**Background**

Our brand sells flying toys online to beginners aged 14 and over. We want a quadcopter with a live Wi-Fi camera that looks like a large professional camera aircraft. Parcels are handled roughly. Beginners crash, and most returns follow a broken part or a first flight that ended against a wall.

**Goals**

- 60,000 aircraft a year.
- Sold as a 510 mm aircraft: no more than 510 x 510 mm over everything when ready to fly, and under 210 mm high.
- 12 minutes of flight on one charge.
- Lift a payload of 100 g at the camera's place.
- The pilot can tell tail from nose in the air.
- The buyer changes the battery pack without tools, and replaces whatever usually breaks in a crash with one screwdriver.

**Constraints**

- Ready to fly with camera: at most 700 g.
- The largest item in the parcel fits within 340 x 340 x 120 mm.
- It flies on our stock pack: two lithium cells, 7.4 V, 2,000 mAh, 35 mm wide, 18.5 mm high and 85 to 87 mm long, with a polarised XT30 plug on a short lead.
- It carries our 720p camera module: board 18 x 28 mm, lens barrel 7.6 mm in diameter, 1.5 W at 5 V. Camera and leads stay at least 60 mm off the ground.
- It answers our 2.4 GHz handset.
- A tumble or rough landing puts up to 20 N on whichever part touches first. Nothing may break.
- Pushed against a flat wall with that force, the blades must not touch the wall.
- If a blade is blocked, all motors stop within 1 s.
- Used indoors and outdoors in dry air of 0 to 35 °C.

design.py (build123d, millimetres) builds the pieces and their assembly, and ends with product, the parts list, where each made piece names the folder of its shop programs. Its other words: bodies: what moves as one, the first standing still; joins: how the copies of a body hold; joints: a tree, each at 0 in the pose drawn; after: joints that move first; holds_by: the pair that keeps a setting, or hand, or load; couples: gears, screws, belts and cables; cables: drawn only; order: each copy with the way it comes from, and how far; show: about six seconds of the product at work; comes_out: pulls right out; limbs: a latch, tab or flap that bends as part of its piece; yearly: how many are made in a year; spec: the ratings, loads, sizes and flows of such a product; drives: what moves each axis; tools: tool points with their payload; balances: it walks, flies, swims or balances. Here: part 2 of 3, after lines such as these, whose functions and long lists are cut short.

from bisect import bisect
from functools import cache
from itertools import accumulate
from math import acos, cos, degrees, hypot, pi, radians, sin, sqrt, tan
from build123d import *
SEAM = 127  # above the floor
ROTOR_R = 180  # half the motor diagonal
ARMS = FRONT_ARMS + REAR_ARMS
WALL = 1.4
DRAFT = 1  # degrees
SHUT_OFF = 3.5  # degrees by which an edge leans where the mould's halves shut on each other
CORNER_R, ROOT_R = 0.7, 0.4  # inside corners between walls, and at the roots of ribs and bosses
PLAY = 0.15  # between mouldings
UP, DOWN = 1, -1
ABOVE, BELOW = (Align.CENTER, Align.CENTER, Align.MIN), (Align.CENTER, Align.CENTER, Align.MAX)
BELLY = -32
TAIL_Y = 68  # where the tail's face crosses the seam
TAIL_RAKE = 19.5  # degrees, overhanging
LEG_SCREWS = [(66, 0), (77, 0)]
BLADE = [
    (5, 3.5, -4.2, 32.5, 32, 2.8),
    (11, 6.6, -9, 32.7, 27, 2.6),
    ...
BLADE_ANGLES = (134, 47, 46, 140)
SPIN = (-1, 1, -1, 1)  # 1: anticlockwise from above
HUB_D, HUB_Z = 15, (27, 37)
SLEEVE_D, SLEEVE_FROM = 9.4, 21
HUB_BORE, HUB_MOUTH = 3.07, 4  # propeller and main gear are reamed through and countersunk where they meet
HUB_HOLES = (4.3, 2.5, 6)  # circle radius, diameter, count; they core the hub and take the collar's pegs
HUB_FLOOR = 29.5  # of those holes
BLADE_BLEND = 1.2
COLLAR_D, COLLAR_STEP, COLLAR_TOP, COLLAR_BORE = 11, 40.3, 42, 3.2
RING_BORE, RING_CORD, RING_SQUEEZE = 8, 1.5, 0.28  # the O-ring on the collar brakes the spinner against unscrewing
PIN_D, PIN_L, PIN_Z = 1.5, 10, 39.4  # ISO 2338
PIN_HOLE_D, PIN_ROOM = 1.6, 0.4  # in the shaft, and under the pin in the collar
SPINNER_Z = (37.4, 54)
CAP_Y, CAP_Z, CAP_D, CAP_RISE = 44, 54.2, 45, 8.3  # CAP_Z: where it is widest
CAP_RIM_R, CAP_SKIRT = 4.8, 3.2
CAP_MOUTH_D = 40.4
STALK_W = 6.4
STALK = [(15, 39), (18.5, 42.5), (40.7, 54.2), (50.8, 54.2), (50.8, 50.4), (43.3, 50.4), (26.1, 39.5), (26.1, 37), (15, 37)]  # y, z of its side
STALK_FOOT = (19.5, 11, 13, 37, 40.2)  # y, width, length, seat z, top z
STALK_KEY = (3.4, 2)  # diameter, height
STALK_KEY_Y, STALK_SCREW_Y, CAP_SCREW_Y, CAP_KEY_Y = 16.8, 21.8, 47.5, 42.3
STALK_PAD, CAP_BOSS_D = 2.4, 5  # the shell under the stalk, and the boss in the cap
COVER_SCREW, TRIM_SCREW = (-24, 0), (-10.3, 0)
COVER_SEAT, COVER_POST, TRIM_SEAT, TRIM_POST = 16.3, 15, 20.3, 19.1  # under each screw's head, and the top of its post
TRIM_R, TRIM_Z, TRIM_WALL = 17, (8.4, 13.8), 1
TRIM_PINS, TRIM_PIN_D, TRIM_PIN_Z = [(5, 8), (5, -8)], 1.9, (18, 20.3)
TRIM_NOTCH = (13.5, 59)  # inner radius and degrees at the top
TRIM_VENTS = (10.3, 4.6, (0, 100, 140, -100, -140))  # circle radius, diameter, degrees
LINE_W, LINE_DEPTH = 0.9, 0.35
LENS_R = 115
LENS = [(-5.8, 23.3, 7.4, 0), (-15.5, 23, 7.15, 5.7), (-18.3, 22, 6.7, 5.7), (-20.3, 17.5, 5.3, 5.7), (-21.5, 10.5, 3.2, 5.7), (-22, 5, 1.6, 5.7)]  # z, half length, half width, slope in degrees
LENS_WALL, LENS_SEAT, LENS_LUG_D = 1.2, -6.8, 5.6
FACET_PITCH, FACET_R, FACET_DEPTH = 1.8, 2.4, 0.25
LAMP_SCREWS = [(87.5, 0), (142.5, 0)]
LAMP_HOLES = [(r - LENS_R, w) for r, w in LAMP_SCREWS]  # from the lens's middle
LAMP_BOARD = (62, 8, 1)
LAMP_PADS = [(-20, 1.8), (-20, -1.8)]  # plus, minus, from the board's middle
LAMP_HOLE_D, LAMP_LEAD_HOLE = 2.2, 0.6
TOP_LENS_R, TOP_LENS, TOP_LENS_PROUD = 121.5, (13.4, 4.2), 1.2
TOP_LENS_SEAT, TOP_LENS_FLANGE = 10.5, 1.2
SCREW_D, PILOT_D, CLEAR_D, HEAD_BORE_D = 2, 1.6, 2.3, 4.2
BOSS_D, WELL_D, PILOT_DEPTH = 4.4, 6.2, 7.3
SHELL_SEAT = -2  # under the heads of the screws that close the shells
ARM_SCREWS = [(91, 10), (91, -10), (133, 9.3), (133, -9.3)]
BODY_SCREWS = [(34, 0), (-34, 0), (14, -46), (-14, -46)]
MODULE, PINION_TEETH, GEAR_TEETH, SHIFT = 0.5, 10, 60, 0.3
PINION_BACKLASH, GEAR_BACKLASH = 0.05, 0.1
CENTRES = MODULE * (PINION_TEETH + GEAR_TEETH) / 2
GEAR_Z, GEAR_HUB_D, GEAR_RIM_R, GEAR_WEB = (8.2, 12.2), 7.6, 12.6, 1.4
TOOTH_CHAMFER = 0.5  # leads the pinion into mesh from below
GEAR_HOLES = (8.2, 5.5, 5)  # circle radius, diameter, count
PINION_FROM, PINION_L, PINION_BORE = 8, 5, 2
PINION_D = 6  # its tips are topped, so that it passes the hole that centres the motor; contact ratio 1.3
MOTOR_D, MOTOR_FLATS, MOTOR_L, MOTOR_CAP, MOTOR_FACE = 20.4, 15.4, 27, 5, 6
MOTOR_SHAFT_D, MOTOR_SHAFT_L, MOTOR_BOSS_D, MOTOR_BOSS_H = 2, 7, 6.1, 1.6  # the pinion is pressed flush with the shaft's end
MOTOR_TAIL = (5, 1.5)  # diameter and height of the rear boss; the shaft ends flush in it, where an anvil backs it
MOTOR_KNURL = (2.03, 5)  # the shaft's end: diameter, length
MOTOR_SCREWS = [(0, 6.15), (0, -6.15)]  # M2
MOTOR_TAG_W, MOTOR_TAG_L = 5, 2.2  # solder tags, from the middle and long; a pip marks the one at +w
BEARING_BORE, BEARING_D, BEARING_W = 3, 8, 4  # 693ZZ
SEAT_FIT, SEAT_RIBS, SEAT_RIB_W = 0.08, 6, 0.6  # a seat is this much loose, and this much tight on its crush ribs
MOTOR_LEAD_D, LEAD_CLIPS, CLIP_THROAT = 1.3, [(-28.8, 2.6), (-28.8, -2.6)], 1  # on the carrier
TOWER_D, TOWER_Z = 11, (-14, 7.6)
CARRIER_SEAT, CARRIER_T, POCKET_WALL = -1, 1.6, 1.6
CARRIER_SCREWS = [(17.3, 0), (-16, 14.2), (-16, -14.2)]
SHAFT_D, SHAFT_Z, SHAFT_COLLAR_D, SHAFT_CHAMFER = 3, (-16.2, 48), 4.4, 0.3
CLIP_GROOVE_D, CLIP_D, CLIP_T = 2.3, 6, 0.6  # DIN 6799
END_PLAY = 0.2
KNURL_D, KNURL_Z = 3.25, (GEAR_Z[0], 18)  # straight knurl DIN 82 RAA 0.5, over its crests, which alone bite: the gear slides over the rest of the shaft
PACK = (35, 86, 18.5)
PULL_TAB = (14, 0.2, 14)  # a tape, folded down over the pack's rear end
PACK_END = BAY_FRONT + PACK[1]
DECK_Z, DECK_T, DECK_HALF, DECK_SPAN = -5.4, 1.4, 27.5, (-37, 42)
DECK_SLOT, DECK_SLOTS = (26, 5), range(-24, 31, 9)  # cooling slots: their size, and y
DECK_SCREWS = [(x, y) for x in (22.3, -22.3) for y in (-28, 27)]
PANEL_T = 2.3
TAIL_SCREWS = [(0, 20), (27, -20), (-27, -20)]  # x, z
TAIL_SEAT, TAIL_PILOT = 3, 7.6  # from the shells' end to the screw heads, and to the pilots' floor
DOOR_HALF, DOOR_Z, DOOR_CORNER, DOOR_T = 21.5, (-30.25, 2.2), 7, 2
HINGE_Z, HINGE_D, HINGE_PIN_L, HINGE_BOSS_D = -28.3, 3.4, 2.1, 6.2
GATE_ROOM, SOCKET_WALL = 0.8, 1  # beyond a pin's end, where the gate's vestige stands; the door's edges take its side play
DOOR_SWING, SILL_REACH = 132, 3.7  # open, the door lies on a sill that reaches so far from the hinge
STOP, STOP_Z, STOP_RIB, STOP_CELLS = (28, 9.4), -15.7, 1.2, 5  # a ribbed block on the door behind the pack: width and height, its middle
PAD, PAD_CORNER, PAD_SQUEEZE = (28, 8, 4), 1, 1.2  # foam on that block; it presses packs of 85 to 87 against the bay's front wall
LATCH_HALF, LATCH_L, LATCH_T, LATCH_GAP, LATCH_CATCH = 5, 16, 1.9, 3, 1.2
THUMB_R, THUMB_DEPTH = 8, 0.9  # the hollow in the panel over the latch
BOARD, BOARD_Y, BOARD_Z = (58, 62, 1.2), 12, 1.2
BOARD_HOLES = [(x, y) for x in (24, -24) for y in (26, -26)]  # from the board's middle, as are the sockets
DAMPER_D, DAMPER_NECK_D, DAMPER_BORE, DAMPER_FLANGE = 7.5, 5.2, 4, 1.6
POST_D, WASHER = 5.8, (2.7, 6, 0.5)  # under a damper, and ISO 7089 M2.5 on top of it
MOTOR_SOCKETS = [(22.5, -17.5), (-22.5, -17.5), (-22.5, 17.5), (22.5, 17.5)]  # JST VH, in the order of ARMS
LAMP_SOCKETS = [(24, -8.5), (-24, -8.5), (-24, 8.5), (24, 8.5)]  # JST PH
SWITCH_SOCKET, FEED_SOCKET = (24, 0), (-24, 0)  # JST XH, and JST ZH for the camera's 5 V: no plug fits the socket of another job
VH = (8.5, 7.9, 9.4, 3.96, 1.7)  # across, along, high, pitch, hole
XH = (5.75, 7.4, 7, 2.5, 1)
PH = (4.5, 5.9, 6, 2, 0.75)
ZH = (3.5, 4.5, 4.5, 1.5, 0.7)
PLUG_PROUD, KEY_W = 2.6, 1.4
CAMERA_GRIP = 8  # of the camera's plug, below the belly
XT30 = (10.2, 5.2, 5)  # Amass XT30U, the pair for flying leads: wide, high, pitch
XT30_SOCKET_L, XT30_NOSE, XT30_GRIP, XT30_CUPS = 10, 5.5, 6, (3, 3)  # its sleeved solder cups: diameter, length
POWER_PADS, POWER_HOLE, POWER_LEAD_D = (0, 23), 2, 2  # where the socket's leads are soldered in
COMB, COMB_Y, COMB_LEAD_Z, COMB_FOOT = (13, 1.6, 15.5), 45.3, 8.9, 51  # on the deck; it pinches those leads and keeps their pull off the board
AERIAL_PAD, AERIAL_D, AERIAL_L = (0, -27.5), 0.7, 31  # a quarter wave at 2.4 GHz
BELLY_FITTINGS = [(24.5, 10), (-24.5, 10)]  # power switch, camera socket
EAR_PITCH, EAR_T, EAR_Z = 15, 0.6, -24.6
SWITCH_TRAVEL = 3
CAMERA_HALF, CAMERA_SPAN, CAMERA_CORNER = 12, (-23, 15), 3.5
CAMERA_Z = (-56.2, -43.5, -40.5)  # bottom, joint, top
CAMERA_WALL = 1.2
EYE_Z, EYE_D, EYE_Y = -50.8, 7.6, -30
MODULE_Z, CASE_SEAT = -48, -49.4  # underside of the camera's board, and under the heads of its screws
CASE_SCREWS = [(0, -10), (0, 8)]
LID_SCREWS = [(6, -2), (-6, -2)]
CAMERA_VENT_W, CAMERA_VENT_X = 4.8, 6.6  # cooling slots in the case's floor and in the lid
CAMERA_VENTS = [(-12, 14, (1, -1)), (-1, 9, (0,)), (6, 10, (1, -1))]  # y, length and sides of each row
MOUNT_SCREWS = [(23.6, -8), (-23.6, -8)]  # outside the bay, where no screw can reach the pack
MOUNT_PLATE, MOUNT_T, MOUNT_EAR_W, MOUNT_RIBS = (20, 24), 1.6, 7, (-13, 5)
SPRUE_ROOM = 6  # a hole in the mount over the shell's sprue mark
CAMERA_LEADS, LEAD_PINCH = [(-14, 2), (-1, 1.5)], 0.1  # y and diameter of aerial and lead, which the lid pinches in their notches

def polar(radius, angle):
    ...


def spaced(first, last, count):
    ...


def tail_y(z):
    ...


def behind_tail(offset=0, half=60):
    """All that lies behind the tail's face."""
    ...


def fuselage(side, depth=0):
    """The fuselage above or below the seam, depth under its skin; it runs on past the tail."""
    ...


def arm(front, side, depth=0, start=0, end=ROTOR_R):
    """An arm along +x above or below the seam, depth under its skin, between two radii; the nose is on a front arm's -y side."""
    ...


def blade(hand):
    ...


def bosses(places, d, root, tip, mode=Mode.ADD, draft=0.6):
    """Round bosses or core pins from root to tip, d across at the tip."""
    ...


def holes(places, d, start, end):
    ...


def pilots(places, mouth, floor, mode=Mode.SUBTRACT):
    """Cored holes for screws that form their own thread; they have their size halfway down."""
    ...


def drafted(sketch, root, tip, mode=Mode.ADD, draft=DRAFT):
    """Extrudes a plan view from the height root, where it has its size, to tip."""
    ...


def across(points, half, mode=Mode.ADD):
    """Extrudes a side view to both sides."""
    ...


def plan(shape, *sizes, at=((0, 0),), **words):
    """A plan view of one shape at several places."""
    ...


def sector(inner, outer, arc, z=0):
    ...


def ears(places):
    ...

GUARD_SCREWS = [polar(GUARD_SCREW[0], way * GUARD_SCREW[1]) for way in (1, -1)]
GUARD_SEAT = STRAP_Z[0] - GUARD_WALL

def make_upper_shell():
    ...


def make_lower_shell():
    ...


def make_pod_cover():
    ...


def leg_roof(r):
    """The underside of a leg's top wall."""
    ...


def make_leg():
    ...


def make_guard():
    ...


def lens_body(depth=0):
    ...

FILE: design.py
def make_arm_lens():
    outside, inside = lens_body(), lens_body(LENS_WALL)
    facets = []  # a lattice of dimples that scatters the light
    for x, w in [(FACET_PITCH * k, FACET_PITCH * j) for k in range(-11, 12) for j in range(-2, 3) if (k + j) % 2 == 0]:
        if hypot(x / LENS[2][1], w / LENS[2][2]) < 0.9:
            point, normal = outside.find_intersection_points(Axis((x, w, -30), (0, 0, 1)))[0]
            facets.append(Solid.make_sphere(FACET_R, Plane(point + normal * (FACET_R - FACET_DEPTH), x_dir=normal, z_dir=normal.cross(Vector(1, 0, 0)))))
    with BuildPart() as lens:
        add(outside)
        drafted(plan(SlotOverall, 2 * LAMP_HOLES[1][0] + LENS_LUG_D, LENS_LUG_D), LENS_SEAT, LENS[0][0], draft=0)
        add([inside, *facets], mode=Mode.SUBTRACT)
        holes(LAMP_HOLES, CLEAR_D, LENS_SEAT, LENS[0][0])
    return lens.part


def make_top_lens():
    crown = Pos(-TOP_LENS_R, 0, 0) * arm(False, UP, -TOP_LENS_PROUD, TOP_LENS_R - 5, TOP_LENS_R + 5)
    with BuildPart() as lens:
        drafted(plan(SlotOverall, *TOP_LENS, rotation=90), TOP_LENS_SEAT, 18, draft=0.8)
        add(crown, mode=Mode.INTERSECT)
        drafted(plan(SlotOverall, *[size + 2 * TOP_LENS_FLANGE for size in TOP_LENS], rotation=90), TOP_LENS_SEAT, TOP_LENS_SEAT - 1.1)
        drafted(plan(SlotOverall, TOP_LENS[0] - 3, 1.5, rotation=90), TOP_LENS_SEAT - 1.1, TOP_LENS_SEAT + 2.4, Mode.SUBTRACT)
    return lens.part


def dome(depth=0, hollow=False):
    """The cap's dome, depth under its skin: a flat crown that blends into a round rim. Its hollow has a straight mouth."""
    out, low = CAP_D / 2 - CAP_RIM_R, CAP_Z - CAP_SKIRT
    crown_r = (out**2 + CAP_RISE**2 - CAP_RIM_R**2) / (2 * (CAP_RISE - CAP_RIM_R))
    blend = degrees(acos(out / (crown_r - CAP_RIM_R)))
    start = 50 if hollow else degrees(acos(CAP_SKIRT / (CAP_RIM_R - depth))) - 90
    with BuildPart() as body:
        with BuildSketch(Plane.XZ):
            with BuildLine():
                rim = CenterArc((out, CAP_Z), CAP_RIM_R - depth, start, blend - start)
                crown = CenterArc((0, CAP_Z + CAP_RISE - crown_r), crown_r - depth, blend, 90 - blend)
                Polyline(crown @ 1, (0, low), *[(CAP_MOUTH_D / 2, low)] * hollow, rim @ 0)
            make_face()
        revolve()
    return body.part


def make_mushroom_cap():
    seat = STALK[2][1]
    screw, key = [(0, CAP_SCREW_Y - CAP_Y)], [(0, CAP_KEY_Y - CAP_Y)]
    with BuildPart() as panels:  # shallow panels fore and aft
        with BuildSketch(Plane.XY.offset(CAP_Z + 0.7)):
            with PolarLocations(19.5, 2, start_angle=90):
                Trapezoid(31, 12, 50, rotation=90)
        extrude(amount=CAP_RISE)
        add(dome(LINE_DEPTH), mode=Mode.SUBTRACT)
    with BuildPart() as room:
        add(dome(WALL, hollow=True))
        fillet(room.edges().filter_by(GeomType.CIRCLE).filter_by(lambda edge: edge.is_closed).sort_by(Axis.Z)[1], WALL)
        bosses(screw, CAP_BOSS_D, CAP_Z + CAP_RISE - 1, seat, Mode.SUBTRACT)
        bosses(key, 3, CAP_Z + CAP_RISE - 1.2, seat, Mode.SUBTRACT)
        fillet(room.faces().sort_by(Axis.Z)[-1].inner_wires().edges(), ROOT_R)
    with BuildPart() as cap:
        add(dome())
        add([panels.part, room.part], mode=Mode.SUBTRACT)
        pilots(screw, seat, CAP_Z + CAP_RISE - WALL)
        bosses(key, 1.8, seat, seat - 1.3)
    return cap.part


def stalk_groove():
    """The groove that cores the stalk from below."""
    with BuildPart() as groove:
        across([(y, z - 2) for y, z in STALK[1:4]] + [(STALK[3][0], 30), (STALK[1][0], 30)], STALK_W)
        drafted(plan(SlotOverall, 15.4, STALK_W - 3, at=[(0, 32)], rotation=90), 36, STALK[2][1], Mode.INTERSECT, draft=1.5)
    return groove.part


def make_mushroom_stalk():
    y, width, length, seat, top = STALK_FOOT
    head = STALK[2][1]
    with BuildPart() as stalk:
        across(STALK, STALK_W)
        drafted(plan(RectangleRounded, STALK_W + 0.3, 39, 2.5, at=[(0, 31.3)]), seat, head, Mode.INTERSECT, draft=1.2)
        drafted(plan(RectangleRounded, width, length, 2, at=[(0, y)]), seat, seat + 1.5)
        add(Solid.make_loft([Pos(0, y, z) * plan(RectangleRounded, a, b, 1.9).wire() for z, a, b in ((seat + 1.5, width - 0.2, length - 0.2), (top + 1, STALK_W + 0.4, length - 3.5))], ruled=True))
        add(stalk_groove(), mode=Mode.SUBTRACT)
        holes([(0, STALK_KEY_Y)], STALK_KEY[0] + 0.2, seat, seat + STALK_KEY[1] + 0.4)
        pilots([(0, STALK_SCREW_Y)], seat, seat + 6.1)
        holes([(0, CAP_SCREW_Y)], CLEAR_D, STALK[4][1], head)
        holes([(0, CAP_KEY_Y)], 2, head - 1.5, head)
    return stalk.part


# ---- Drive


GEAR_D = MODULE * (GEAR_TEETH + 2 - 2 * SHIFT)


def teeth(count, shift, backlash, tip_d):
    """The outline of an involute spur gear with a tooth on +x."""
    pitch = MODULE * count / 2
    base, tip, root = pitch * cos(radians(20)), tip_d / 2, pitch - MODULE * (1.25 - shift)
    involute = lambda angle: tan(angle) - angle
    half = lambda r: degrees((pi / 2 + 2 * shift * tan(radians(20)) - backlash / MODULE) / count + involute(radians(20)) - involute(acos(min(base / r, 1))))
    flank, edges = spaced(max(base, root), tip, 4), []
    for k in range(count):
        middle, following = 360 * k / count, 360 * (k + 1) / count
        rising, falling = ([Vector(*polar(r, middle + way * half(r))) for r in flank] for way in (-1, 1))
        feet = [Vector(*polar(root, angle)) for angle in (middle - half(root), middle + half(root), (middle + following) / 2, following - half(root))]
        edges += [Edge.make_spline(rising), Edge.make_three_point_arc(rising[-1], polar(tip, middle), falling[-1]), Edge.make_spline(falling[::-1]), Edge.make_three_point_arc(*feet[1:])]
        if base > root:
            edges += [Edge.make_line(feet[0], rising[0]), Edge.make_line(falling[0], feet[1])]
    return Face(Wire(edges))


def make_main_gear():
    low, high = GEAR_Z
    middle = (low + high) / 2
    circle, hole, count = GEAR_HOLES
    with BuildPart() as gear:
        extrude(Pos(0, 0, low) * teeth(GEAR_TEETH, -SHIFT, GEAR_BACKLASH, GEAR_D), amount=high - low, dir=(0, 0, 1))
        bosses([(0, 0)], GEAR_D - 2 * TOOTH_CHAMFER, high, low, Mode.INTERSECT, draft=45)
        for face, side in ((low, DOWN), (high, UP)):
            bosses([(0, 0)], 2 * GEAR_RIM_R, face, middle + side * GEAR_WEB / 2, Mode.SUBTRACT, draft=3)
        bosses([(0, 0)], GEAR_HUB_D, middle, SLEEVE_FROM)
        bosses([(0, 0)], GEAR_HUB_D, middle, low)
        holes([polar(circle, 360 * k / count) for k in range(count)], hole, low, high)
        holes([(0, 0)], HUB_BORE, low, SLEEVE_FROM)
        bosses([(0, 0)], HUB_BORE, low, low + 0.8, Mode.SUBTRACT, draft=15)  # lead-in for the knurl
        bosses([(0, 0)], HUB_BORE, SLEEVE_FROM, SLEEVE_FROM - (HUB_MOUTH - HUB_BORE) / 2, Mode.SUBTRACT, draft=45)
    return gear.part


PINION_CHAMFER = 0.2


def make_pinion():
    with BuildPart() as pinion:
        extrude(teeth(PINION_TEETH, SHIFT, PINION_BACKLASH, PINION_D), amount=PINION_L, dir=(0, 0, 1))
        holes([(0, 0)], PINION_BORE, 0, PINION_L)
        chamfer(pinion.edges().filter_by(GeomType.CIRCLE).group_by(Axis.Z)[0].sort_by(SortBy.RADIUS)[0], PINION_CHAMFER)
    return pinion.part


CLIP_Z = TOWER_Z[0] - CLIP_T
CLIP_GROOVE = (CLIP_Z - END_PLAY, CLIP_Z + CLIP_T)


def make_rotor_shaft():
    low, high = SHAFT_Z
    with BuildPart() as shaft:
        with Locations((0, 0, (low + high) / 2)):
            Cylinder(SHAFT_D / 2, high - low)
        chamfer(shaft.edges().filter_by(GeomType.CIRCLE), SHAFT_CHAMFER)
        with Locations((0, 0, (TOWER_Z[1] + GEAR_Z[0]) / 2)):
            Cylinder(SHAFT_COLLAR_D / 2, GEAR_Z[0] - TOWER_Z[1])
        with Locations((0, 0, KNURL_Z[0])):
            Cylinder(KNURL_D / 2, KNURL_Z[1] - KNURL_Z[0], align=ABOVE)
        with BuildSketch(Plane.XY.offset(CLIP_GROOVE[0])):
            Circle(SHAFT_D)
            Circle(CLIP_GROOVE_D / 2, mode=Mode.SUBTRACT)
        extrude(amount=CLIP_GROOVE[1] - CLIP_GROOVE[0], mode=Mode.SUBTRACT)
        with Locations((0, 0, PIN_Z)):
            Cylinder(PIN_HOLE_D / 2, 2 * SHAFT_D, rotation=(0, 90, 0), mode=Mode.SUBTRACT)
    return shaft.part


def can(more=0, x=0):
    """The outline of the motor's can, with its flats toward x."""
    with BuildSketch(mode=Mode.PRIVATE) as view:
        with Locations((x, 0)):
            Circle(MOTOR_D / 2 + more)
            Rectangle(MOTOR_FLATS + 2 * more, 2 * MOTOR_D, mode=Mode.INTERSECT)
    return view.sketch


def make_carrier():
    low, high = TOWER_Z
    lugs = CARRIER_SEAT + CARRIER_T
    motor_screws = [(x - CENTRES, y) for x, y in MOTOR_SCREWS]
    with BuildPart() as pocket:
        drafted(can(0.2, -CENTRES), CARRIER_SEAT, MOTOR_FACE, draft=0.6)
        fillet(pocket.edges() - pocket.edges().group_by(Axis.Z)[0], CORNER_R)
    with BuildPart() as carrier:
        bosses([(0, 0)], TOWER_D + 2 * (high + low - 2 * CARRIER_SEAT) * -tan(radians(0.6)), CARRIER_SEAT, high)
        drafted(can(POCKET_WALL, -CENTRES), CARRIER_SEAT, high, draft=0.6)
        drafted(plan(Rectangle, 6, 3, at=[(-7, 0)]), CARRIER_SEAT, high, draft=0.6)  # web
        fillet(carrier.edges(Select.NEW).filter_by_position(Axis.Z, CARRIER_SEAT + 1, high - 1), CORNER_R)
        bosses([(0, 0)], TOWER_D, CARRIER_SEAT, low)
        with BuildSketch(Plane.XY.offset(CARRIER_SEAT)):
            SlotCenterPoint((CARRIER_SCREWS[0][0] / 2, 0), CARRIER_SCREWS[0], 4.4)
            SlotCenterPoint((CARRIER_SCREWS[1][0], 0), CARRIER_SCREWS[1], 4.6)
            with Locations((LEAD_CLIPS[0][0] + 1, 0)):  # clips that take the pull off the motor's tags
                RectangleRounded(6, 10, 1)
            with Locations(*LEAD_CLIPS):
                Circle(MOTOR_LEAD_D / 2, mode=Mode.SUBTRACT)
                Rectangle(3, CLIP_THROAT, align=(Align.MAX, Align.CENTER), mode=Mode.SUBTRACT)
        extrude(amount=CARRIER_T)
        add(Solid.make_loft([Wire.make_polygon([(4, -w, z), (x, -w, z), (x, w, z), (4, w, z)]) for z, x, w in ((lugs, 14.5, 0.8), (high - 1, 6, 0.65))], ruled=True))  # rib
        bosses([COVER_SCREW], BOSS_D - 0.2, high, COVER_POST)
        fillet(carrier.edges(Select.LAST).group_by(Axis.Z)[0], ROOT_R)
        add(pocket.part, mode=Mode.SUBTRACT)
        holes([(-CENTRES, 0)], MOTOR_BOSS_D + 0.1, MOTOR_FACE, high)
        holes(motor_screws, 2.2, MOTOR_FACE, high)
        pilots([COVER_SCREW], COVER_POST, COVER_POST - PILOT_DEPTH)
        holes(CARRIER_SCREWS, CLEAR_D, CARRIER_SEAT, lugs)
        bosses([(0, 0)], BEARING_D - 1.3, low, high - BEARING_W, Mode.SUBTRACT, draft=0.5)
        for face, side in ((low, UP), (high, DOWN)):
            with BuildSketch(mode=Mode.PRIVATE) as relief:
                Circle((BEARING_D + SEAT_FIT) / 2 + 0.05)
                with PolarLocations(BEARING_D / 2, SEAT_RIBS):
                    Rectangle(1, SEAT_RIB_W, mode=Mode.SUBTRACT)
            drafted(relief.sketch, face, face + side * BEARING_W, Mode.SUBTRACT, draft=0.7)
            holes([(0, 0)], BEARING_D - SEAT_FIT, face, face + side * BEARING_W)
            bosses([(0, 0)], BEARING_D - 0.3, face, face + side * 0.5, Mode.SUBTRACT, draft=45)  # lead-in
    return carrier.part


def trim_room():
    low, high = TRIM_Z
    with BuildPart() as room:
        bosses([(0, 0)], 2 * (TRIM_R - TRIM_WALL) - 0.1, low, high - TRIM_WALL)
        fillet(room.edges().sort_by(Axis.Z)[-1], 0.3)
    return room.part


def trim_notch():
    """Room for the pinion."""
    low, high = TRIM_Z
    inner, arc = TRIM_NOTCH
    lean = (high - low) * tan(radians(SHUT_OFF))
    return Rot(0, 0, 180) * Solid.make_loft([sector(inner + lean, 20, arc - 2 * degrees(lean / inner), low), sector(inner, 20, arc, high)], ruled=True)


def make_rotor_trim():
    low, high = TRIM_Z
    circle, vent, angles = TRIM_VENTS
    with BuildPart() as trim:
        bosses([(0, 0)], 2 * TRIM_R - 0.2, low, high)
        fillet(trim.edges().sort_by(Axis.Z)[-1], 0.9)
        add([trim_room(), trim_notch()], mode=Mode.SUBTRACT)
        holes([(0, 0)], GEAR_HUB_D + 2, low, high)
        holes([polar(circle, angle) for angle in angles], vent, low, high)
        bosses([TRIM_SCREW], BOSS_D - 0.2, high, TRIM_POST)
        pilots([TRIM_SCREW], TRIM_POST, high - TRIM_WALL)
        bosses(TRIM_PINS, 3.2, high, TRIM_PIN_Z[0])
        bosses(TRIM_PINS, TRIM_PIN_D, *TRIM_PIN_Z)
    return trim.part


def propeller(hand):
    low, high = HUB_Z
    circle, hole, count = HUB_HOLES
    with BuildPart() as prop:
        with BuildSketch(Plane.YZ):
            with BuildLine():
                wall = ThreePointArc((HUB_D / 2 - 0.25, low), (HUB_D / 2, BLADE[0][3]), (HUB_D / 2 - 0.15, high))
                Polyline(wall @ 1, (0, high), (0, SLEEVE_FROM), (SLEEVE_D / 2 - 0.1, SLEEVE_FROM), (SLEEVE_D / 2, low), wall @ 0)
            make_face()
        revolve()
        add([Rot(0, 0, angle) * blade(hand) for angle in (0, 180)])
        fillet(prop.edges(Select.NEW), BLADE_BLEND)
        holes([(0, 0)], HUB_BORE, SLEEVE_FROM, high)
        bosses([(0, 0)], HUB_BORE, SLEEVE_FROM, SLEEVE_FROM + (HUB_MOUTH - HUB_BORE) / 2, Mode.SUBTRACT, draft=45)  # lead-in
        bosses([polar(circle, 90 + 360 * k / count) for k in range(count)], hole - 0.15, high, HUB_FLOOR, Mode.SUBTRACT, draft=0.8)
    return prop.part


def make_propeller_a():
    return propeller(-1)  # clockwise


def make_propeller_b():
    return propeller(1)  # anticlockwise


def make_drive_collar():
    circle, hole, _ = HUB_HOLES
    with BuildPart() as collar:
        bosses([(0, 0)], COLLAR_D, HUB_Z[1], COLLAR_STEP)
        with Locations((0, 0, COLLAR_STEP)):
            Cylinder(RING_BORE / 2, COLLAR_TOP - COLLAR_STEP, align=ABOVE)
        bosses([(0, circle), (0, -circle)], hole - 0.2, HUB_Z[1], HUB_Z[1] - 3)
        holes([(0, 0)], COLLAR_BORE, HUB_Z[1], COLLAR_TOP)
        with BuildSketch(Plane.YZ):  # the cross pin lies in this slot
            SlotCenterPoint((0, COLLAR_TOP), (0, PIN_Z - PIN_ROOM), PIN_HOLE_D + 0.05)
        extrude(amount=COLLAR_D, both=True, mode=Mode.SUBTRACT)
    return collar.part


SPINNER_TAP, SPINNER_DRILL, TAPPING_D = 7, 8, 2.5  # depths from the collar and tapping size


def spinner_room():
    """Room for the collar, a bore that squeezes the O-ring, a groove round the threaded boss, and the tapping hole."""
    low, floor = SPINNER_Z[0], COLLAR_TOP + SPINNER_DRILL
    bore, roof = RING_BORE / 2 + RING_CORD - RING_SQUEEZE, COLLAR_TOP + 3.8
    skirt = [(COLLAR_D / 2 + 0.4, low), (COLLAR_D / 2 + 0.25, COLLAR_STEP - 0.1), (bore + 0.01, COLLAR_STEP + 0.5), (bore - 0.02, COLLAR_TOP), (4.25, roof)]
    with BuildPart() as room:
        with BuildSketch(Plane.XZ):
            Polygon((0, low), *skirt, (SHAFT_D + 0.1, roof), (SHAFT_D, COLLAR_TOP), (TAPPING_D / 2, COLLAR_TOP), (TAPPING_D / 2, floor), (0, floor + 0.3 * TAPPING_D), align=None)
        revolve()
    return room.part


def spinner_blank():
    low, tip = SPINNER_Z
    with BuildPart() as spinner:
        with BuildSketch(Plane.XZ):
            with BuildLine():
                ogive = Spline((HUB_D / 2, low), (6.9, low + 4.5), (5.3, low + 9.5), (2.9, low + 14.3), (0, tip), tangents=[(-0.06, 1), (-1, 0)])
                Polyline(ogive @ 1, (0, low), ogive @ 0)
            make_face()
        revolve()
        add(spinner_room(), mode=Mode.SUBTRACT)
    return spinner.part


def make_spinner():
    with BuildPart() as spinner:
        add(spinner_blank())
        holes([(0, 0)], SHAFT_D, COLLAR_TOP, COLLAR_TOP + SPINNER_TAP)  # M3
    return spinner.part


# ---- Battery bay, tail and camera


POST_TOP = BOARD_Z + BOARD[2] + DAMPER_FLANGE


def on_board(places):
    return [(x, y + BOARD_Y) for x, y in places]


def make_bay_deck():
    top = DECK_Z + DECK_T
    wide, thick, high = COMB
    with BuildPart() as deck:
        drafted(plan(RectangleRounded, 2 * DECK_HALF, DECK_SPAN[1] - DECK_SPAN[0], 3, at=[(0, sum(DECK_SPAN) / 2)]), DECK_Z, top)
        drafted(plan(RectangleRounded, wide + 1, 2 * (COMB_FOOT - DECK_SPAN[1]), 1, at=[(0, DECK_SPAN[1])]), DECK_Z, top)
        drafted(plan(Rectangle, wide, thick, at=[(0, COMB_Y)]), top, top + high, draft=0.6)
        for x in (wide / 2 - 1.5, 1.5 - wide / 2):  # gussets
            levels = ((top, COMB_FOOT - 0.5, 0.6), (COMB_LEAD_Z, COMB_Y + 0.3, 0.45))
            add(Solid.make_loft([Wire.make_polygon([(x - w, COMB_Y, z), (x + w, COMB_Y, z), (x + w, y, z), (x - w, y, z)]) for z, y, w in levels], ruled=True))
        drafted(plan(Rectangle, POWER_LEAD_D, 2 * thick, at=[(x, COMB_Y) for x, _ in POWER_PINS]), top + high, COMB_LEAD_Z - POWER_LEAD_D / 2, Mode.SUBTRACT)
        drafted(plan(SlotOverall, *DECK_SLOT, at=[(0, y) for y in DECK_SLOTS]), top, DECK_Z, Mode.SUBTRACT)
        holes(DECK_SCREWS, CLEAR_D, DECK_Z, top)
        bosses(on_board(BOARD_HOLES), POST_D, top, BOARD_Z - DAMPER_FLANGE)
        bosses(on_board(BOARD_HOLES), DAMPER_BORE - 0.05, BOARD_Z - DAMPER_FLANGE, POST_TOP)  # the screws tighten on these, not on the dampers
        pilots(on_board(BOARD_HOLES), POST_TOP, POST_TOP - PILOT_DEPTH)
    return deck.part


HINGE_Y = tail_y(HINGE_Z) + (HINGE_D / 2 + 0.1) / cos(radians(TAIL_RAKE))


def door_outline(gap, bottom, y):
    """The door as seen from behind."""
    with BuildSketch(Plane.XZ.offset(-y), mode=Mode.PRIVATE) as view:
        with Locations((0, bottom)):
            Rectangle(2 * (DOOR_HALF + gap), DOOR_Z[1] + gap - bottom, align=(Align.CENTER, Align.MIN))
        fillet(view.vertices().group_by(Axis.Y)[-1], DOOR_CORNER + gap)
    return view.sketch


def hinge_sockets():
    """The sockets for the door's pins, open inward."""
    with BuildPart() as sockets:
        with BuildSketch(Plane.YZ.offset(DOOR_HALF)):
            SlotCenterPoint((HINGE_Y - 2, HINGE_Z), (HINGE_Y, HINGE_Z), HINGE_D + 0.2)
        extrude(amount=HINGE_PIN_L + GATE_ROOM)
        mirror(about=Plane.YZ)
    return sockets.part


def under_open_door(reach):
    """y and z on the open door's outer face, so far from the hinge."""
    slope = 90 - TAIL_RAKE - DOOR_SWING
    offset = (tail_y(HINGE_Z) + PANEL_T / 2 - HINGE_Y) * cos(radians(TAIL_RAKE)) + DOOR_T / 2
    y, z, _ = Vector(HINGE_Y, HINGE_Z) + Vector(*polar(reach, slope)) + Vector(*polar(offset, slope - 90))
    return y, z


def make_tail_panel():
    ends = [(fuselage(side) - behind_tail()).faces().filter_by(GeomType.PLANE).sort_by(Axis.Y)[-1] for side in (UP, DOWN)]
    hinge_half = DOOR_HALF + HINGE_PIN_L + GATE_ROOM + SOCKET_WALL
    tip = under_open_door(SILL_REACH)
    with BuildPart() as panel:
        extrude(ends, amount=PANEL_T, dir=(0, 1, 0))
        with BuildPart():
            with Locations((0, HINGE_Y, HINGE_Z)):
                Cylinder(HINGE_BOSS_D / 2, 2 * hinge_half + 1, rotation=(0, 90, 0))
            add(Pos(0, 0, DOOR_Z[0] - 5) * Solid.make_box(2 * DOOR_HALF + 0.4, 100, 20, Plane((-DOOR_HALF - 0.2, 0, 0))), mode=Mode.SUBTRACT)
            across([(tail_y(BELLY), BELLY + 0.02), (tip[0], BELLY + 0.12), tip, under_open_door(2.65), (tail_y(BELLY), DOOR_Z[0])], hinge_half + 1)  # sill
            with BuildSketch(Plane.XZ.offset(-tail_y(BELLY))):
                Rectangle(2 * hinge_half, 100)
            extrude(amount=-10, taper=DRAFT, mode=Mode.INTERSECT)
            with Locations(*[Location((x, tail_y(z) + TAIL_SEAT - 2.5, z), (-90, 0, 0)) for x, z in TAIL_SCREWS]):
                Cone(2.9, 2.4, 5)
            add(behind_tail(PANEL_T / 2), mode=Mode.INTERSECT)
        extrude(door_outline(0.2, DOOR_Z[0], 50), amount=30, dir=(0, 1, 0), mode=Mode.SUBTRACT)
        add(hinge_sockets(), mode=Mode.SUBTRACT)
        hollow = Solid.make_cone(THUMB_R - 1, THUMB_R + 2, 9, Plane((0, tail_y(DOOR_Z[1]), DOOR_Z[1]), z_dir=(0, 1, 0)))
        add(hollow & behind_tail(PANEL_T - THUMB_DEPTH), mode=Mode.SUBTRACT)
        with Locations(*[(x, tail_y(z), z) for x, z in TAIL_SCREWS]):
            Cylinder(CLEAR_D / 2, 10, rotation=(90, 0, 0), mode=Mode.SUBTRACT)
    return panel.part


LATCH_TOP = DOOR_Z[1]
LATCH_LOW = LATCH_TOP - 2 * LATCH_T - LATCH_GAP
LATCH_BEND = LATCH_T + LATCH_GAP / 2
LATCH_ROOT = tail_y(LATCH_TOP) - LATCH_L
CATCH_Y = tail_y(LATCH_TOP + 0.2) - 0.3


def latch_plan(tab_draft=DRAFT):
    """The latch as seen from above: it tapers both ways from its catch."""
    side = [(LATCH_HALF - abs(y - CATCH_Y) * tan(radians(draft)), y) for y, draft in ((LATCH_ROOT - 1, SHUT_OFF), (CATCH_Y, 0), (CATCH_Y + 10, tab_draft))]
    return Solid.extrude(Face(Wire.make_polygon([(x, y, -10) for x, y in side] + [(-x, y, -10) for x, y in side[::-1]])), (0, 0, 20))


STOP_Y = PACK_END + PAD[2] - PAD_SQUEEZE


def stop_block():
    """The block that backs the pack's pad: a frame with cross ribs, drafted along y."""
    wide, high = STOP
    face, deep = Plane.XZ.offset(-STOP_Y), 15
    pitch = (wide - STOP_RIB) / STOP_CELLS
    with BuildPart() as block:
        add(Solid.make_loft([face.offset(-depth) * Pos(0, STOP_Z) * plan(Rectangle, wide + more, high + more).wire() for depth, more in ((0, 0), (deep, 0.3))], ruled=True))
        with BuildSketch(face):
            with Locations((0, STOP_Z)):
                with GridLocations(pitch, 0, STOP_CELLS, 1):
                    Rectangle(pitch - STOP_RIB, high - 2 * STOP_RIB)
        extrude(amount=-deep, taper=0.6, mode=Mode.SUBTRACT)
        add(behind_tail(PANEL_T / 2), mode=Mode.SUBTRACT)
    return block.part


def make_battery_door():
    half = DOOR_T / 2 / cos(radians(TAIL_RAKE))
    face = lambda z, way: (tail_y(z) + PANEL_T / 2 + way * half, z)
    slope = tan(radians(0.6)) * LATCH_L
    with BuildPart() as door:
        across([face(HINGE_Z + 2, -1), (HINGE_Y - HINGE_D / 2 + 0.2, HINGE_Z), face(HINGE_Z, 1), face(LATCH_TOP, 1), face(LATCH_TOP, -1)], DOOR_HALF)
        extrude(door_outline(0, HINGE_Z, 50), amount=30, dir=(0, 1, 0), mode=Mode.INTERSECT)
        with Locations((0, HINGE_Y, HINGE_Z)):
            Cylinder(HINGE_D / 2, 2 * (DOOR_HALF + HINGE_PIN_L), rotation=(0, 90, 0))
        with Locations((0, TAIL_Y, LATCH_LOW + LATCH_T - 3 * slope)):
            Box(2 * LATCH_HALF + 2.4, 10, 10, align=(Align.CENTER, Align.CENTER, Align.MIN), mode=Mode.SUBTRACT)
        with BuildPart():  # spring latch: a hairpin with a barb and a finger tab
            with BuildSketch(Plane.YZ):
                with BuildLine():
                    outer = ThreePointArc((LATCH_ROOT + LATCH_BEND, LATCH_LOW), (LATCH_ROOT, LATCH_LOW + LATCH_BEND - slope / 2), (LATCH_ROOT + LATCH_BEND, LATCH_TOP - slope))
                    inner = ThreePointArc((LATCH_ROOT + LATCH_BEND, LATCH_LOW + LATCH_T - slope), (LATCH_ROOT + LATCH_T, LATCH_LOW + LATCH_BEND - slope / 2), (LATCH_ROOT + LATCH_BEND, LATCH_TOP - LATCH_T - slope))
                    barb = LATCH_TOP + 0.2 + LATCH_CATCH
                    tab = tail_y(LATCH_TOP) + PANEL_T + 3.5
                    Polyline(outer @ 1, (CATCH_Y - 4, LATCH_TOP), (CATCH_Y - 0.5, barb), (CATCH_Y, barb), (CATCH_Y, LATCH_TOP), (tab, LATCH_TOP - 0.06), (tab, LATCH_TOP - LATCH_T + 0.06), inner @ 1)
                    Polyline(inner @ 0, (face(LATCH_LOW, 0)[0], LATCH_LOW + LATCH_T - 2 * slope), face(LATCH_LOW - 2 * slope, 0), outer @ 0)
                make_face()
            extrude(amount=LATCH_HALF + 1, both=True)
            add(latch_plan(), mode=Mode.INTERSECT)
        add(stop_block())
    return door.part


def make_pack_pad():
    with BuildPart() as pad:
        with BuildSketch():
            RectangleRounded(*PAD[:2], PAD_CORNER)
        extrude(amount=PAD[2])
    return pad.part


def camera_outline(depth=0):
    with BuildSketch(mode=Mode.PRIVATE) as view:
        with Locations((0, sum(CAMERA_SPAN) / 2)):
            Rectangle(2 * (CAMERA_HALF - depth), CAMERA_SPAN[1] - CAMERA_SPAN[0] - 2 * depth)
        chamfer(view.vertices(), CAMERA_CORNER - 0.6 * depth)
    return view.sketch


def camera_vents(inside, outside, mode=Mode.ADD):
    for y, length, sides in CAMERA_VENTS:
        drafted(plan(RectangleRounded, CAMERA_VENT_W, length, CORNER_R, at=[(side * CAMERA_VENT_X, y) for side in sides]), inside, outside, mode, SHUT_OFF)

def case_outside():
    bottom, joint, _ = CAMERA_Z
    with BuildPart() as case:
        drafted(camera_outline(), joint, bottom, draft=3)
        fillet(case.faces().sort_by(Axis.Z)[0].edges(), 1)
        bosses(CASE_SCREWS, HEAD_BORE_D, bottom, CASE_SEAT, Mode.SUBTRACT)
        holes(CASE_SCREWS, CLEAR_D, MODULE_Z - 2, MODULE_Z)
    return case.part


def case_room():
    bottom, joint, _ = CAMERA_Z
    mouth = EYE_D / 2 + PLAY + (joint - EYE_Z) * tan(radians(SHUT_OFF))
    with BuildPart() as room:
        drafted(camera_outline(CAMERA_WALL), joint, bottom + CAMERA_WALL, draft=3)
        fillet(room.edges() - room.edges().group_by(Axis.Z)[-1], CORNER_R)
        bosses(CASE_SCREWS, WELL_D, bottom + CAMERA_WALL, MODULE_Z, Mode.SUBTRACT)
        fillet(room.edges(Select.LAST).group_by(Axis.Z)[0], CORNER_R)
        with BuildSketch(Plane.XZ.offset(-CAMERA_SPAN[0] - 3)):  # slot for the lens
            with BuildLine():
                foot = CenterArc((0, EYE_Z), EYE_D / 2 + PLAY, 180, 180)
                Polyline(foot @ 1, (mouth, joint), (-mouth, joint), foot @ 0)
            make_face()
        extrude(amount=4)
        for y, d in CAMERA_LEADS:
            drafted(plan(Rectangle, 4, d + 0.2, at=[(-CAMERA_HALF, y)]), joint, joint - d + LEAD_PINCH, draft=SHUT_OFF)
        camera_vents(bottom + CAMERA_WALL, bottom)
        drafted(camera_outline(-1), joint, bottom, Mode.INTERSECT, SHUT_OFF)
    return room.part


def make_camera_case():
    with BuildPart() as case:
        add(case_outside())
        add(case_room(), mode=Mode.SUBTRACT)
    return case.part


def make_camera_lid():
    _, joint, top = CAMERA_Z
    with BuildPart() as lid:
        drafted(camera_outline(), joint, top, draft=10)
        drafted(camera_outline(CAMERA_WALL), joint, top - CAMERA_WALL, Mode.SUBTRACT, draft=10)
        bosses(CASE_SCREWS, BOSS_D - 0.2, top - CAMERA_WALL, MODULE_Z + 1)
        pilots(CASE_SCREWS, MODULE_Z + 1, top)
        holes(LID_SCREWS, CLEAR_D, joint, top)
        camera_vents(top - CAMERA_WALL, top, Mode.SUBTRACT)
    return lid.part


def make_camera_mount():
    under = BELLY - MOUNT_T
    with BuildPart() as mount:
        with BuildSketch(Plane.XY.offset(under)):
            SlotCenterPoint((0, MOUNT_SCREWS[0][1]), MOUNT_SCREWS[0], MOUNT_EAR_W)
            with Locations((0, sum(CAMERA_SPAN) / 2)):
                RectangleRounded(*MOUNT_PLATE, 3)
        extrude(amount=MOUNT_T)
        bosses(LID_SCREWS, BOSS_D, under, CAMERA_Z[2])
        drafted(plan(Rectangle, 14, 1.3, at=[(0, y) for y in MOUNT_RIBS]), under, CAMERA_Z[2])  # ribs that steady the camera
        pilots(LID_SCREWS, CAMERA_Z[2], BELLY)
        holes(MOUNT_SCREWS, CLEAR_D, under, BELLY)
        holes([(0, 0)], SPRUE_ROOM, under, BELLY)
    return mount.part


# ---- Boards


def socket_pins(place, plug):
    return [(place[0], place[1] + way * plug[3] / 2) for way in (-1, 1)]


POWER_PINS = [(POWER_PADS[0] + way * XT30[2] / 2, POWER_PADS[1]) for way in (-1, 1)]
BOARD_CORNER, LAMP_BOARD_CORNER, AERIAL_HOLE = 2, 1, 0.8


def make_main_board():
    wide, long, thick = BOARD
    with BuildPart() as board:
        with BuildSketch():
            RectangleRounded(wide, long, BOARD_CORNER)
        extrude(amount=thick)
        holes(BOARD_HOLES, DAMPER_NECK_D, 0, thick)
        for places, plug in ((MOTOR_SOCKETS, VH), (LAMP_SOCKETS, PH), ([SWITCH_SOCKET], XH), ([FEED_SOCKET], ZH)):
            holes([pin for place in places for pin in socket_pins(place, plug)], plug[4], 0, thick)
        holes(POWER_PINS, POWER_HOLE, 0, thick)
        holes([AERIAL_PAD], AERIAL_HOLE, 0, thick)
    return board.part


def make_lamp_board():
    long, wide, thick = LAMP_BOARD
    with BuildPart() as board:
        with BuildSketch():
            RectangleRounded(long, wide, LAMP_BOARD_CORNER)
        extrude(amount=thick)
        holes(LAMP_HOLES, LAMP_HOLE_D, 0, thick)
        holes(LAMP_PADS, LAMP_LEAD_HOLE, 0, thick)
    return board.part


# ---- Bought parts


def pan_screw(length, head_d, head_h, tip_d, tip_l):
    with BuildPart() as screw:
        with BuildSketch(Plane.XZ):
            with BuildLine():
                crown = RadiusArc((head_d / 2, head_h / 2), (head_d / 3, head_h), -1.1)
                Polyline(crown @ 1, (0, head_h), (0, -length), (tip_d / 2, -length), (SCREW_D / 2, tip_l - length), (SCREW_D / 2, 0), (head_d / 2, 0), crown @ 0)
            make_face()
        revolve()
        with BuildSketch(Plane.XY.offset(head_h)):
            Rectangle(2, 0.5)
            Rectangle(0.5, 2)
        extrude(amount=-0.9, mode=Mode.SUBTRACT)
    return screw.part


def make_short_screw():
    return pan_screw(6, 3.8, 1.66, 0.4, 1.6)


def make_medium_screw():
    return pan_screw(8, 3.8, 1.66, 0.4, 1.6)


def make_long_screw():
    return pan_screw(10, 3.8, 1.66, 0.4, 1.6)


def make_washer():
    bore, d, thick = WASHER
    with BuildPart() as washer:
        Cylinder(d / 2, thick, align=ABOVE)
        holes([(0, 0)], bore, 0, thick)
    return washer.part


def make_o_ring():
    with BuildPart() as ring:
        Torus((RING_BORE + RING_CORD) / 2, RING_CORD / 2)
    return ring.part


def make_motor_screw():
    return pan_screw(4, 4, 1.6, 1.5, 0.24)


def make_motor():
    with BuildPart() as motor:
        extrude(can(), amount=MOTOR_CAP - MOTOR_L)
        fillet(motor.faces().sort_by(Axis.Z)[-1].edges(), 0.8)
        extrude(Pos(0, 0, MOTOR_CAP - MOTOR_L) * can(-0.5), amount=-MOTOR_CAP)  # end cap
        Cylinder(MOTOR_BOSS_D / 2, MOTOR_BOSS_H, align=ABOVE)
        with Locations((0, 0, -MOTOR_L)):
            Cylinder(MOTOR_TAIL[0] / 2, MOTOR_TAIL[1], align=BELOW)
            with Locations((2.5, MOTOR_TAG_W)):
                Cylinder(0.9, 0.4, align=BELOW)  # marks the plus tag
            with Locations((0, MOTOR_TAG_W), (0, -MOTOR_TAG_W)):
                Box(0.4, 2, MOTOR_TAG_L, align=BELOW)
        holes([(0, 0)], MOTOR_SHAFT_D + 0.04, -MOTOR_L - MOTOR_TAIL[1], MOTOR_BOSS_H)
        holes(MOTOR_SCREWS, 2, -3.5, 0)
    return motor.part


def make_motor_shaft():
    with BuildPart() as shaft:
        with Locations((0, 0, MOTOR_SHAFT_L)):
            Cylinder(MOTOR_SHAFT_D / 2, MOTOR_SHAFT_L + MOTOR_L + MOTOR_TAIL[1], align=BELOW)
            Cylinder(MOTOR_KNURL[0] / 2, MOTOR_KNURL[1], align=BELOW)
        chamfer(shaft.edges().group_by(Axis.Z)[-1], 0.2)
    return shaft.part


def make_bearing_outer():
    with BuildPart() as ring:
        Cylinder(BEARING_D / 2, BEARING_W, align=ABOVE)
        holes([(0, 0)], 4.64, 0, BEARING_W)
        for face in (0, BEARING_W):  # the shields lie back from the faces
            holes([(0, 0)], 6.6, face - 0.3, face + 0.3)
    return ring.part


def make_bearing_inner():
    with BuildPart() as ring:
        Cylinder(2.3, BEARING_W, align=ABOVE)
        holes([(0, 0)], BEARING_BORE, 0, BEARING_W)
    return ring.part


def make_e_clip():
    with BuildPart() as clip:
        with BuildSketch():
            Circle(CLIP_D / 2)
            Circle(CLIP_GROOVE_D / 2, mode=Mode.SUBTRACT)
            Rectangle(CLIP_D, 0.84 * CLIP_GROOVE_D, align=(Align.MIN, Align.CENTER), mode=Mode.SUBTRACT)
        extrude(amount=CLIP_T)
    return clip.part


def make_cross_pin():
    with BuildPart() as pin:
        Cylinder(PIN_D / 2, PIN_L, align=ABOVE)
        chamfer(pin.edges().filter_by(GeomType.CIRCLE), 0.15)
    return pin.part


def make_damper():
    with BuildPart() as damper:
        with Locations((0, 0, BOARD[2] / 2)):
            Cylinder(DAMPER_D / 2, BOARD[2] + 2 * DAMPER_FLANGE)
        with BuildSketch():
            Circle(DAMPER_D)
            Circle(DAMPER_NECK_D / 2, mode=Mode.SUBTRACT)
        extrude(amount=BOARD[2], mode=Mode.SUBTRACT)
        holes([(0, 0)], DAMPER_BORE, -5, 5)
    return damper.part


def header(plug):
    wide, long, high, _, hole = plug
    with BuildPart() as socket:
        Box(wide, long, high, align=ABOVE)
        with Locations((0, 0, 2)):
            Box(wide - 1.2, long - 1.2, high, align=ABOVE, mode=Mode.SUBTRACT)
            with Locations((-wide / 2, 0)):
                Box(2, KEY_W + 0.2, high, align=ABOVE, mode=Mode.SUBTRACT)  # keyway
        with Locations(*socket_pins((0, 0), plug)):
            Cylinder(hole / 2 - 0.1, BOARD[2] + 1.6, align=BELOW)
    return socket.part


def housing(plug):
    wide, long, high, _, _ = plug
    with BuildPart() as body:
        with Locations((0, 0, 2)):
            Box(wide - 1.2, long - 1.2, high - 2 + PLUG_PROUD, align=ABOVE)
            with Locations((-wide / 2 + 0.5, 0)):
                Box(1, KEY_W, high - 2, align=ABOVE)  # key
    return body.part


def make_motor_socket():
    return header(VH)


def make_motor_plug():
    return housing(VH)


def make_signal_socket():
    return header(PH)


def make_signal_plug():
    return housing(PH)


def make_switch_socket():
    return header(XH)


def make_switch_plug():
    return housing(XH)


def make_feed_socket():
    return header(ZH)


def make_feed_plug():
    return housing(ZH)


def xt30_outline(depth):
    """Across an XT30 where its two halves meet."""
    wide, high, _ = XT30
    with BuildSketch(Plane.XZ, mode=Mode.PRIVATE) as view:
        with Locations((0, high / 2)):
            Rectangle(wide - 2 * depth, high - 2 * depth)
        chamfer(view.vertices().group_by(Axis.X)[0], 1.4 - depth / 2)  # keyed side
    return view.sketch


def xt30_cups(y):
    d, length = XT30_CUPS
    with Locations(*[(way * XT30[2] / 2, y + (length / 2 if y > 0 else -length / 2), XT30[1] / 2) for way in (1, -1)]):
        Cylinder(d / 2, length, rotation=(90, 0, 0))


def make_power_socket():
    with BuildPart() as socket:
        extrude(xt30_outline(0), amount=XT30_SOCKET_L, dir=(0, -1, 0))
        extrude(xt30_outline(0.6), amount=XT30_NOSE, dir=(0, -1, 0), mode=Mode.SUBTRACT)
        xt30_cups(-XT30_SOCKET_L)
    return socket.part


def make_power_plug():
    with BuildPart() as plug:
        extrude(xt30_outline(0), amount=XT30_GRIP, dir=(0, 1, 0))
        extrude(xt30_outline(0.6), amount=XT30_NOSE, dir=(0, -1, 0))
        xt30_cups(XT30_GRIP)
    return plug.part


def make_aerial():
    with BuildPart() as aerial:
        with BuildLine(Plane.YZ) as path:
            FilletPolyline((0, -0.8), (0, BOARD[2] + 8), (8 - AERIAL_L, BOARD[2] + 8), radius=3)
        with BuildSketch(Plane.XY.offset(-0.8)):
            Circle(AERIAL_D / 2)
        sweep(path=path.line)
    return aerial.part


def make_battery():
    with BuildPart() as pack:
        Box(*PACK, align=ABOVE)
        fillet(pack.edges().filter_by(Axis.Y), 2.5)
        with Locations((0, PACK[1] / 2, PACK[2])):
            Box(*PULL_TAB, align=(Align.CENTER, Align.MIN, Align.MAX))
    return pack.part


def ear_plate():
    Box(5.8, EAR_PITCH + 4.5, EAR_T, align=ABOVE)
    holes(ears([(0, 0)]), 2.2, 0, EAR_T)


def make_switch():
    with BuildPart() as switch:
        ear_plate()
        Box(5.8, 10.4, 5, align=ABOVE)
        Box(3.2, 3.2 + SWITCH_TRAVEL, 2, mode=Mode.SUBTRACT)
        with Locations(*[(0, y, 5) for y in (-3, 0, 3)]):
            Box(1, 0.4, 2.5, align=ABOVE)
    return switch.part


def make_switch_lever():
    with BuildPart() as lever:
        with Locations((0, -SWITCH_TRAVEL / 2, 0.95)):
            Box(3, 3, 10, align=BELOW)
    return lever.part


def make_camera_socket():
    depth = EAR_Z - BELLY
    with BuildPart() as socket:
        ear_plate()
        Box(*PH[:2], depth, align=BELOW)
        with Locations((0, 0, -2)):
            Box(PH[0] - 1.2, PH[1] - 1.2, depth, align=BELOW, mode=Mode.SUBTRACT)
            with Locations((-PH[0] / 2, 0)):
                Box(2, KEY_W + 0.2, depth, align=BELOW, mode=Mode.SUBTRACT)  # keyway
        with Locations(*socket_pins((0, 0), PH)):
            Cylinder(0.3, 3.5, align=ABOVE)
    return socket.part


def make_camera_plug():
    depth = EAR_Z - BELLY
    with BuildPart() as plug:
        with Locations((0, 0, -2)):
            Box(PH[0] - 1.2, PH[1] - 1.2, depth, align=BELOW)
            with Locations((-PH[0] / 2 + 0.5, 0)):
                Box(1, KEY_W, depth, align=BELOW)  # key
        with Locations((0, 0, -depth - 0.2)):
            Box(*PH[:2], CAMERA_GRIP - 0.2, align=BELOW)
    return plug.part


def make_camera_module():
    front = CAMERA_SPAN[0] + 2
    with BuildPart() as module:
        with Locations((0, -2, MODULE_Z)):
            Box(18, 28, 1, align=ABOVE)
        with Locations((5.5, 3, MODULE_Z + 1), (-5.5, -1, MODULE_Z)):
            Box(5, 6, 2)  # video and Wi-Fi chips
        with Locations((0, front + 2.6, EYE_Z + 0.1)):
            Box(8, 5.2, 7.6)  # lens holder
        with Locations((0, (EYE_Y + front) / 2, EYE_Z)):
            Cylinder(EYE_D / 2, front - EYE_Y, rotation=(90, 0, 0))
        with Locations(Location((0, EYE_Y + 0.5, EYE_Z), (90, 0, 0))):
            Cone(1.6, 2.4, 1, mode=Mode.SUBTRACT)
        holes(CASE_SCREWS, CLEAR_D, MODULE_Z, MODULE_Z + 1)
    return module.part


def make_camera_lens():
    with BuildPart() as lens:
        with Locations((0, EYE_Y + 0.85, EYE_Z)):
            Cylinder(1.6, 0.3, rotation=(90, 0, 0))
    return lens.part


def make_camera_ribbon():
    with BuildPart() as ribbon:  # the sensor's flexible circuit, folded over the lens holder
        with Locations((0, CAMERA_SPAN[0] + 3, EYE_Z + 3.9)):
            Box(7.2, 7, 3, align=ABOVE)
        fillet(ribbon.edges().filter_by(Axis.X).group_by(Axis.Y)[0], 1.4)
        with Locations((0, CAMERA_SPAN[0] + 4.5, EYE_Z + 4.3)):
            Box(8, 7, 2.2, align=ABOVE, mode=Mode.SUBTRACT)
    return ribbon.part


# ---- Places

CRAFT = Pos(0, 0, SEAM)
FLIP = Rot(180, 0, 0)
ARM_AT = [CRAFT * Rot(0, 0, angle) for angle in ARMS]
POD_AT = [place * Pos(ROTOR_R, 0, 0) for place in ARM_AT]
ROTOR_AT = [place * Rot(0, 0, blade_angle - angle) for place, blade_angle, angle in zip(POD_AT, BLADE_ANGLES, ARMS)]
MOTOR_AT = [place * Pos(-CENTRES, 0, MOTOR_FACE) for place in POD_AT]
BOARD_AT = CRAFT * Pos(0, BOARD_Y, BOARD_Z)
LAMP_Z = LENS[0][0] + LAMP_BOARD[2]  # top of a lamp board
BEARING_Z = (TOWER_Z[0], TOWER_Z[1] - BEARING_W)
MOTOR_SOCKET_AT, SIGNAL_SOCKET_AT = ([BOARD_AT * Pos(x, y, BOARD[2]) for x, y in places] for places in (MOTOR_SOCKETS, LAMP_SOCKETS))
SWITCH_SOCKET_AT, FEED_SOCKET_AT = (BOARD_AT * Pos(x, y, BOARD[2]) for x, y in (SWITCH_SOCKET, FEED_SOCKET))
# The XT30 pair is joined outside the craft and laid across the door, between pack stop and latch; it comes out as the door opens.
POWER_Z = STOP_Z + STOP[1] / 2 + 0.1
POWER_Y = tail_y(POWER_Z) - XT30[0] / 2 - 0.2
POWER_AT = CRAFT * Pos((XT30_SOCKET_L - XT30_GRIP) / 2, POWER_Y, POWER_Z) * Rot(0, 0, -90)
SWITCH_AT, CAMERA_SOCKET_AT = (CRAFT * Pos(x, y, EAR_Z) for x, y in BELLY_FITTINGS)


def driven(frames, places, z, turn=Location()):
    """Where screws sit: heads up, or down if turned by FLIP."""
    return [frame * Pos(x, y, z) * turn for frame in frames for x, y in places]


SCREWS = {
    "Carrier screw": driven(POD_AT, CARRIER_SCREWS, CARRIER_SEAT + CARRIER_T),
    "Lamp screw": driven(ARM_AT, LAMP_SCREWS, LAMP_Z),
    "Ear screw": driven([CRAFT], ears(BELLY_FITTINGS), EAR_Z + EAR_T),
    "Deck screw": driven([CRAFT], DECK_SCREWS, DECK_Z + DECK_T),
    "Board screw": driven([CRAFT], on_board(BOARD_HOLES), POST_TOP + WASHER[2]),
    "Cap screw": driven([CRAFT], [(0, CAP_SCREW_Y)], STALK[4][1], FLIP),
    "Stalk screw": driven([CRAFT], [(0, STALK_SCREW_Y)], STALK_FOOT[3] - STALK_PAD, FLIP),
    "Shell screw": driven(ARM_AT, ARM_SCREWS, SHELL_SEAT, FLIP) + driven([CRAFT], BODY_SCREWS, SHELL_SEAT, FLIP),
    "Trim screw": driven(POD_AT, [TRIM_SCREW], TRIM_SEAT),
    "Cover screw": driven(POD_AT, [COVER_SCREW], COVER_SEAT),
    "Tail screw": [CRAFT * Pos(x, tail_y(z) + TAIL_SEAT, z) * Rot(-90, 0, 0) for x, z in TAIL_SCREWS],
    "Guard screw": driven(POD_AT, GUARD_SCREWS, GUARD_SEAT, FLIP),
    "Leg screw": [place * Pos(r, w, leg_roof(r)) * FLIP for place in ARM_AT for r, w in LEG_SCREWS],
    "Camera screw": driven([CRAFT], LID_SCREWS, CAMERA_Z[2] - CAMERA_WALL, FLIP) + driven([CRAFT], CASE_SCREWS, CASE_SEAT, FLIP) + driven([CRAFT], MOUNT_SCREWS, BELLY - MOUNT_T, FLIP),
}
SCREW_LENGTHS = {"Ear screw": 6, "Board screw": 6, "Trim screw": 6, "Cap screw": 10, "Tail screw": 10, "Leg screw": 10}  # the others are 8 long

if __name__ == "__main__":
    pod_cover, rotor_trim, carrier, guard, leg = make_pod_cover(), make_rotor_trim(), make_carrier(), make_guard(), make_leg()
    arm_lens, top_lens, lamp_board, damper = make_arm_lens(), make_top_lens(), make_lamp_board(), make_damper()
    motor, motor_shaft, pinion, main_gear, rotor_shaft = make_motor(), make_motor_shaft(), make_pinion(), make_main_gear(), make_rotor_shaft()
    bearing_outer, bearing_inner, e_clip, cross_pin = make_bearing_outer(), make_bearing_inner(), make_e_clip(), make_cross_pin()
    propeller_a, propeller_b, drive_collar, spinner = make_propeller_a(), make_propeller_b(), make_drive_collar(), make_spinner()
    motor_socket, motor_plug, signal_socket, signal_plug = make_motor_socket(), make_motor_plug(), make_signal_socket(), make_signal_plug()
    short_screw, medium_screw, long_screw, motor_screw = make_short_screw(), make_medium_screw(), make_long_screw(), make_motor_screw()
    washer, o_ring = make_washer(), make_o_ring()
    assembly = Compound(children=[
        CRAFT * make_lower_shell(),  # Lower shell-1
        CRAFT * make_upper_shell(),  # Upper shell-1
        CRAFT * make_tail_panel(),  # Tail panel-1
        CRAFT * make_battery_door(),  # Battery door-1
        CRAFT * Pos(0, STOP_Y, STOP_Z) * Rot(90, 0, 0) * make_pack_pad(),  # Pack pad-1
        CRAFT * make_bay_deck(),  # Bay deck-1
        CRAFT * make_mushroom_stalk(),  # Mushroom stalk-1
        CRAFT * Pos(0, CAP_Y, 0) * make_mushroom_cap(),  # Mushroom cap-1
        *[place * pod_cover for place in POD_AT],  # Pod cover
        *[place * rotor_trim for place in POD_AT],  # Rotor trim
        *[place * guard for place in POD_AT],  # Guard
        *[place * leg for place in ARM_AT],  # Leg
        *[place * Pos(LENS_R, 0, 0) * arm_lens for place in ARM_AT],  # Arm lens
        *[place * Pos(TOP_LENS_R, 0, 0) * top_lens for place in ARM_AT],  # Top lens
        *[place * Pos(LENS_R, 0, LAMP_Z) * FLIP * lamp_board for place in ARM_AT],  # Lamp board
        *[place * carrier for place in POD_AT],  # Carrier
        *[place * motor for place in MOTOR_AT],  # Motor
        *[place * motor_shaft for place in MOTOR_AT],  # Motor shaft
        *[place * Pos(-CENTRES, 0, PINION_FROM) * Rot(0, 0, 180 / PINION_TEETH) * pinion for place in POD_AT],  # Pinion
        *[place * main_gear for place in POD_AT],  # Main gear
        *[place * rotor_shaft for place in ROTOR_AT],  # Rotor shaft
        *[place * Pos(0, 0, z) * bearing_outer for place in POD_AT for z in BEARING_Z],  # Bearing outer ring
        *[place * Pos(0, 0, z) * bearing_inner for place in POD_AT for z in BEARING_Z],  # Bearing inner ring
        *[place * Pos(0, 0, CLIP_Z) * Rot(0, 0, 180) * e_clip for place in POD_AT],  # E-clip
        *[place * propeller_a for place, spin in zip(ROTOR_AT, SPIN) if spin < 0],  # Propeller A
        *[place * propeller_b for place, spin in zip(ROTOR_AT, SPIN) if spin > 0],  # Propeller B
        *[place * drive_collar for place in ROTOR_AT],  # Drive collar
        *[place * Pos(-PIN_L / 2, 0, PIN_Z) * Rot(0, 90, 0) * cross_pin for place in ROTOR_AT],  # Cross pin
        *[place * Pos(0, 0, COLLAR_STEP + RING_CORD / 2) * o_ring for place in ROTOR_AT],  # O-ring
        *[place * spinner for place in ROTOR_AT],  # Spinner
        BOARD_AT * make_main_board(),  # Main board-1
        *[BOARD_AT * Pos(x, y, 0) * damper for x, y in BOARD_HOLES],  # Board damper
        *[place * washer for place in driven([CRAFT], on_board(BOARD_HOLES), POST_TOP)],  # Board washer
        *[place * motor_socket for place in MOTOR_SOCKET_AT],  # Motor socket
        *[place * motor_plug for place in MOTOR_SOCKET_AT],  # Motor plug
        *[place * signal_socket for place in SIGNAL_SOCKET_AT],  # Signal socket
        *[place * signal_plug for place in SIGNAL_SOCKET_AT],  # Signal plug
        SWITCH_SOCKET_AT * make_switch_socket(),  # Switch socket-1
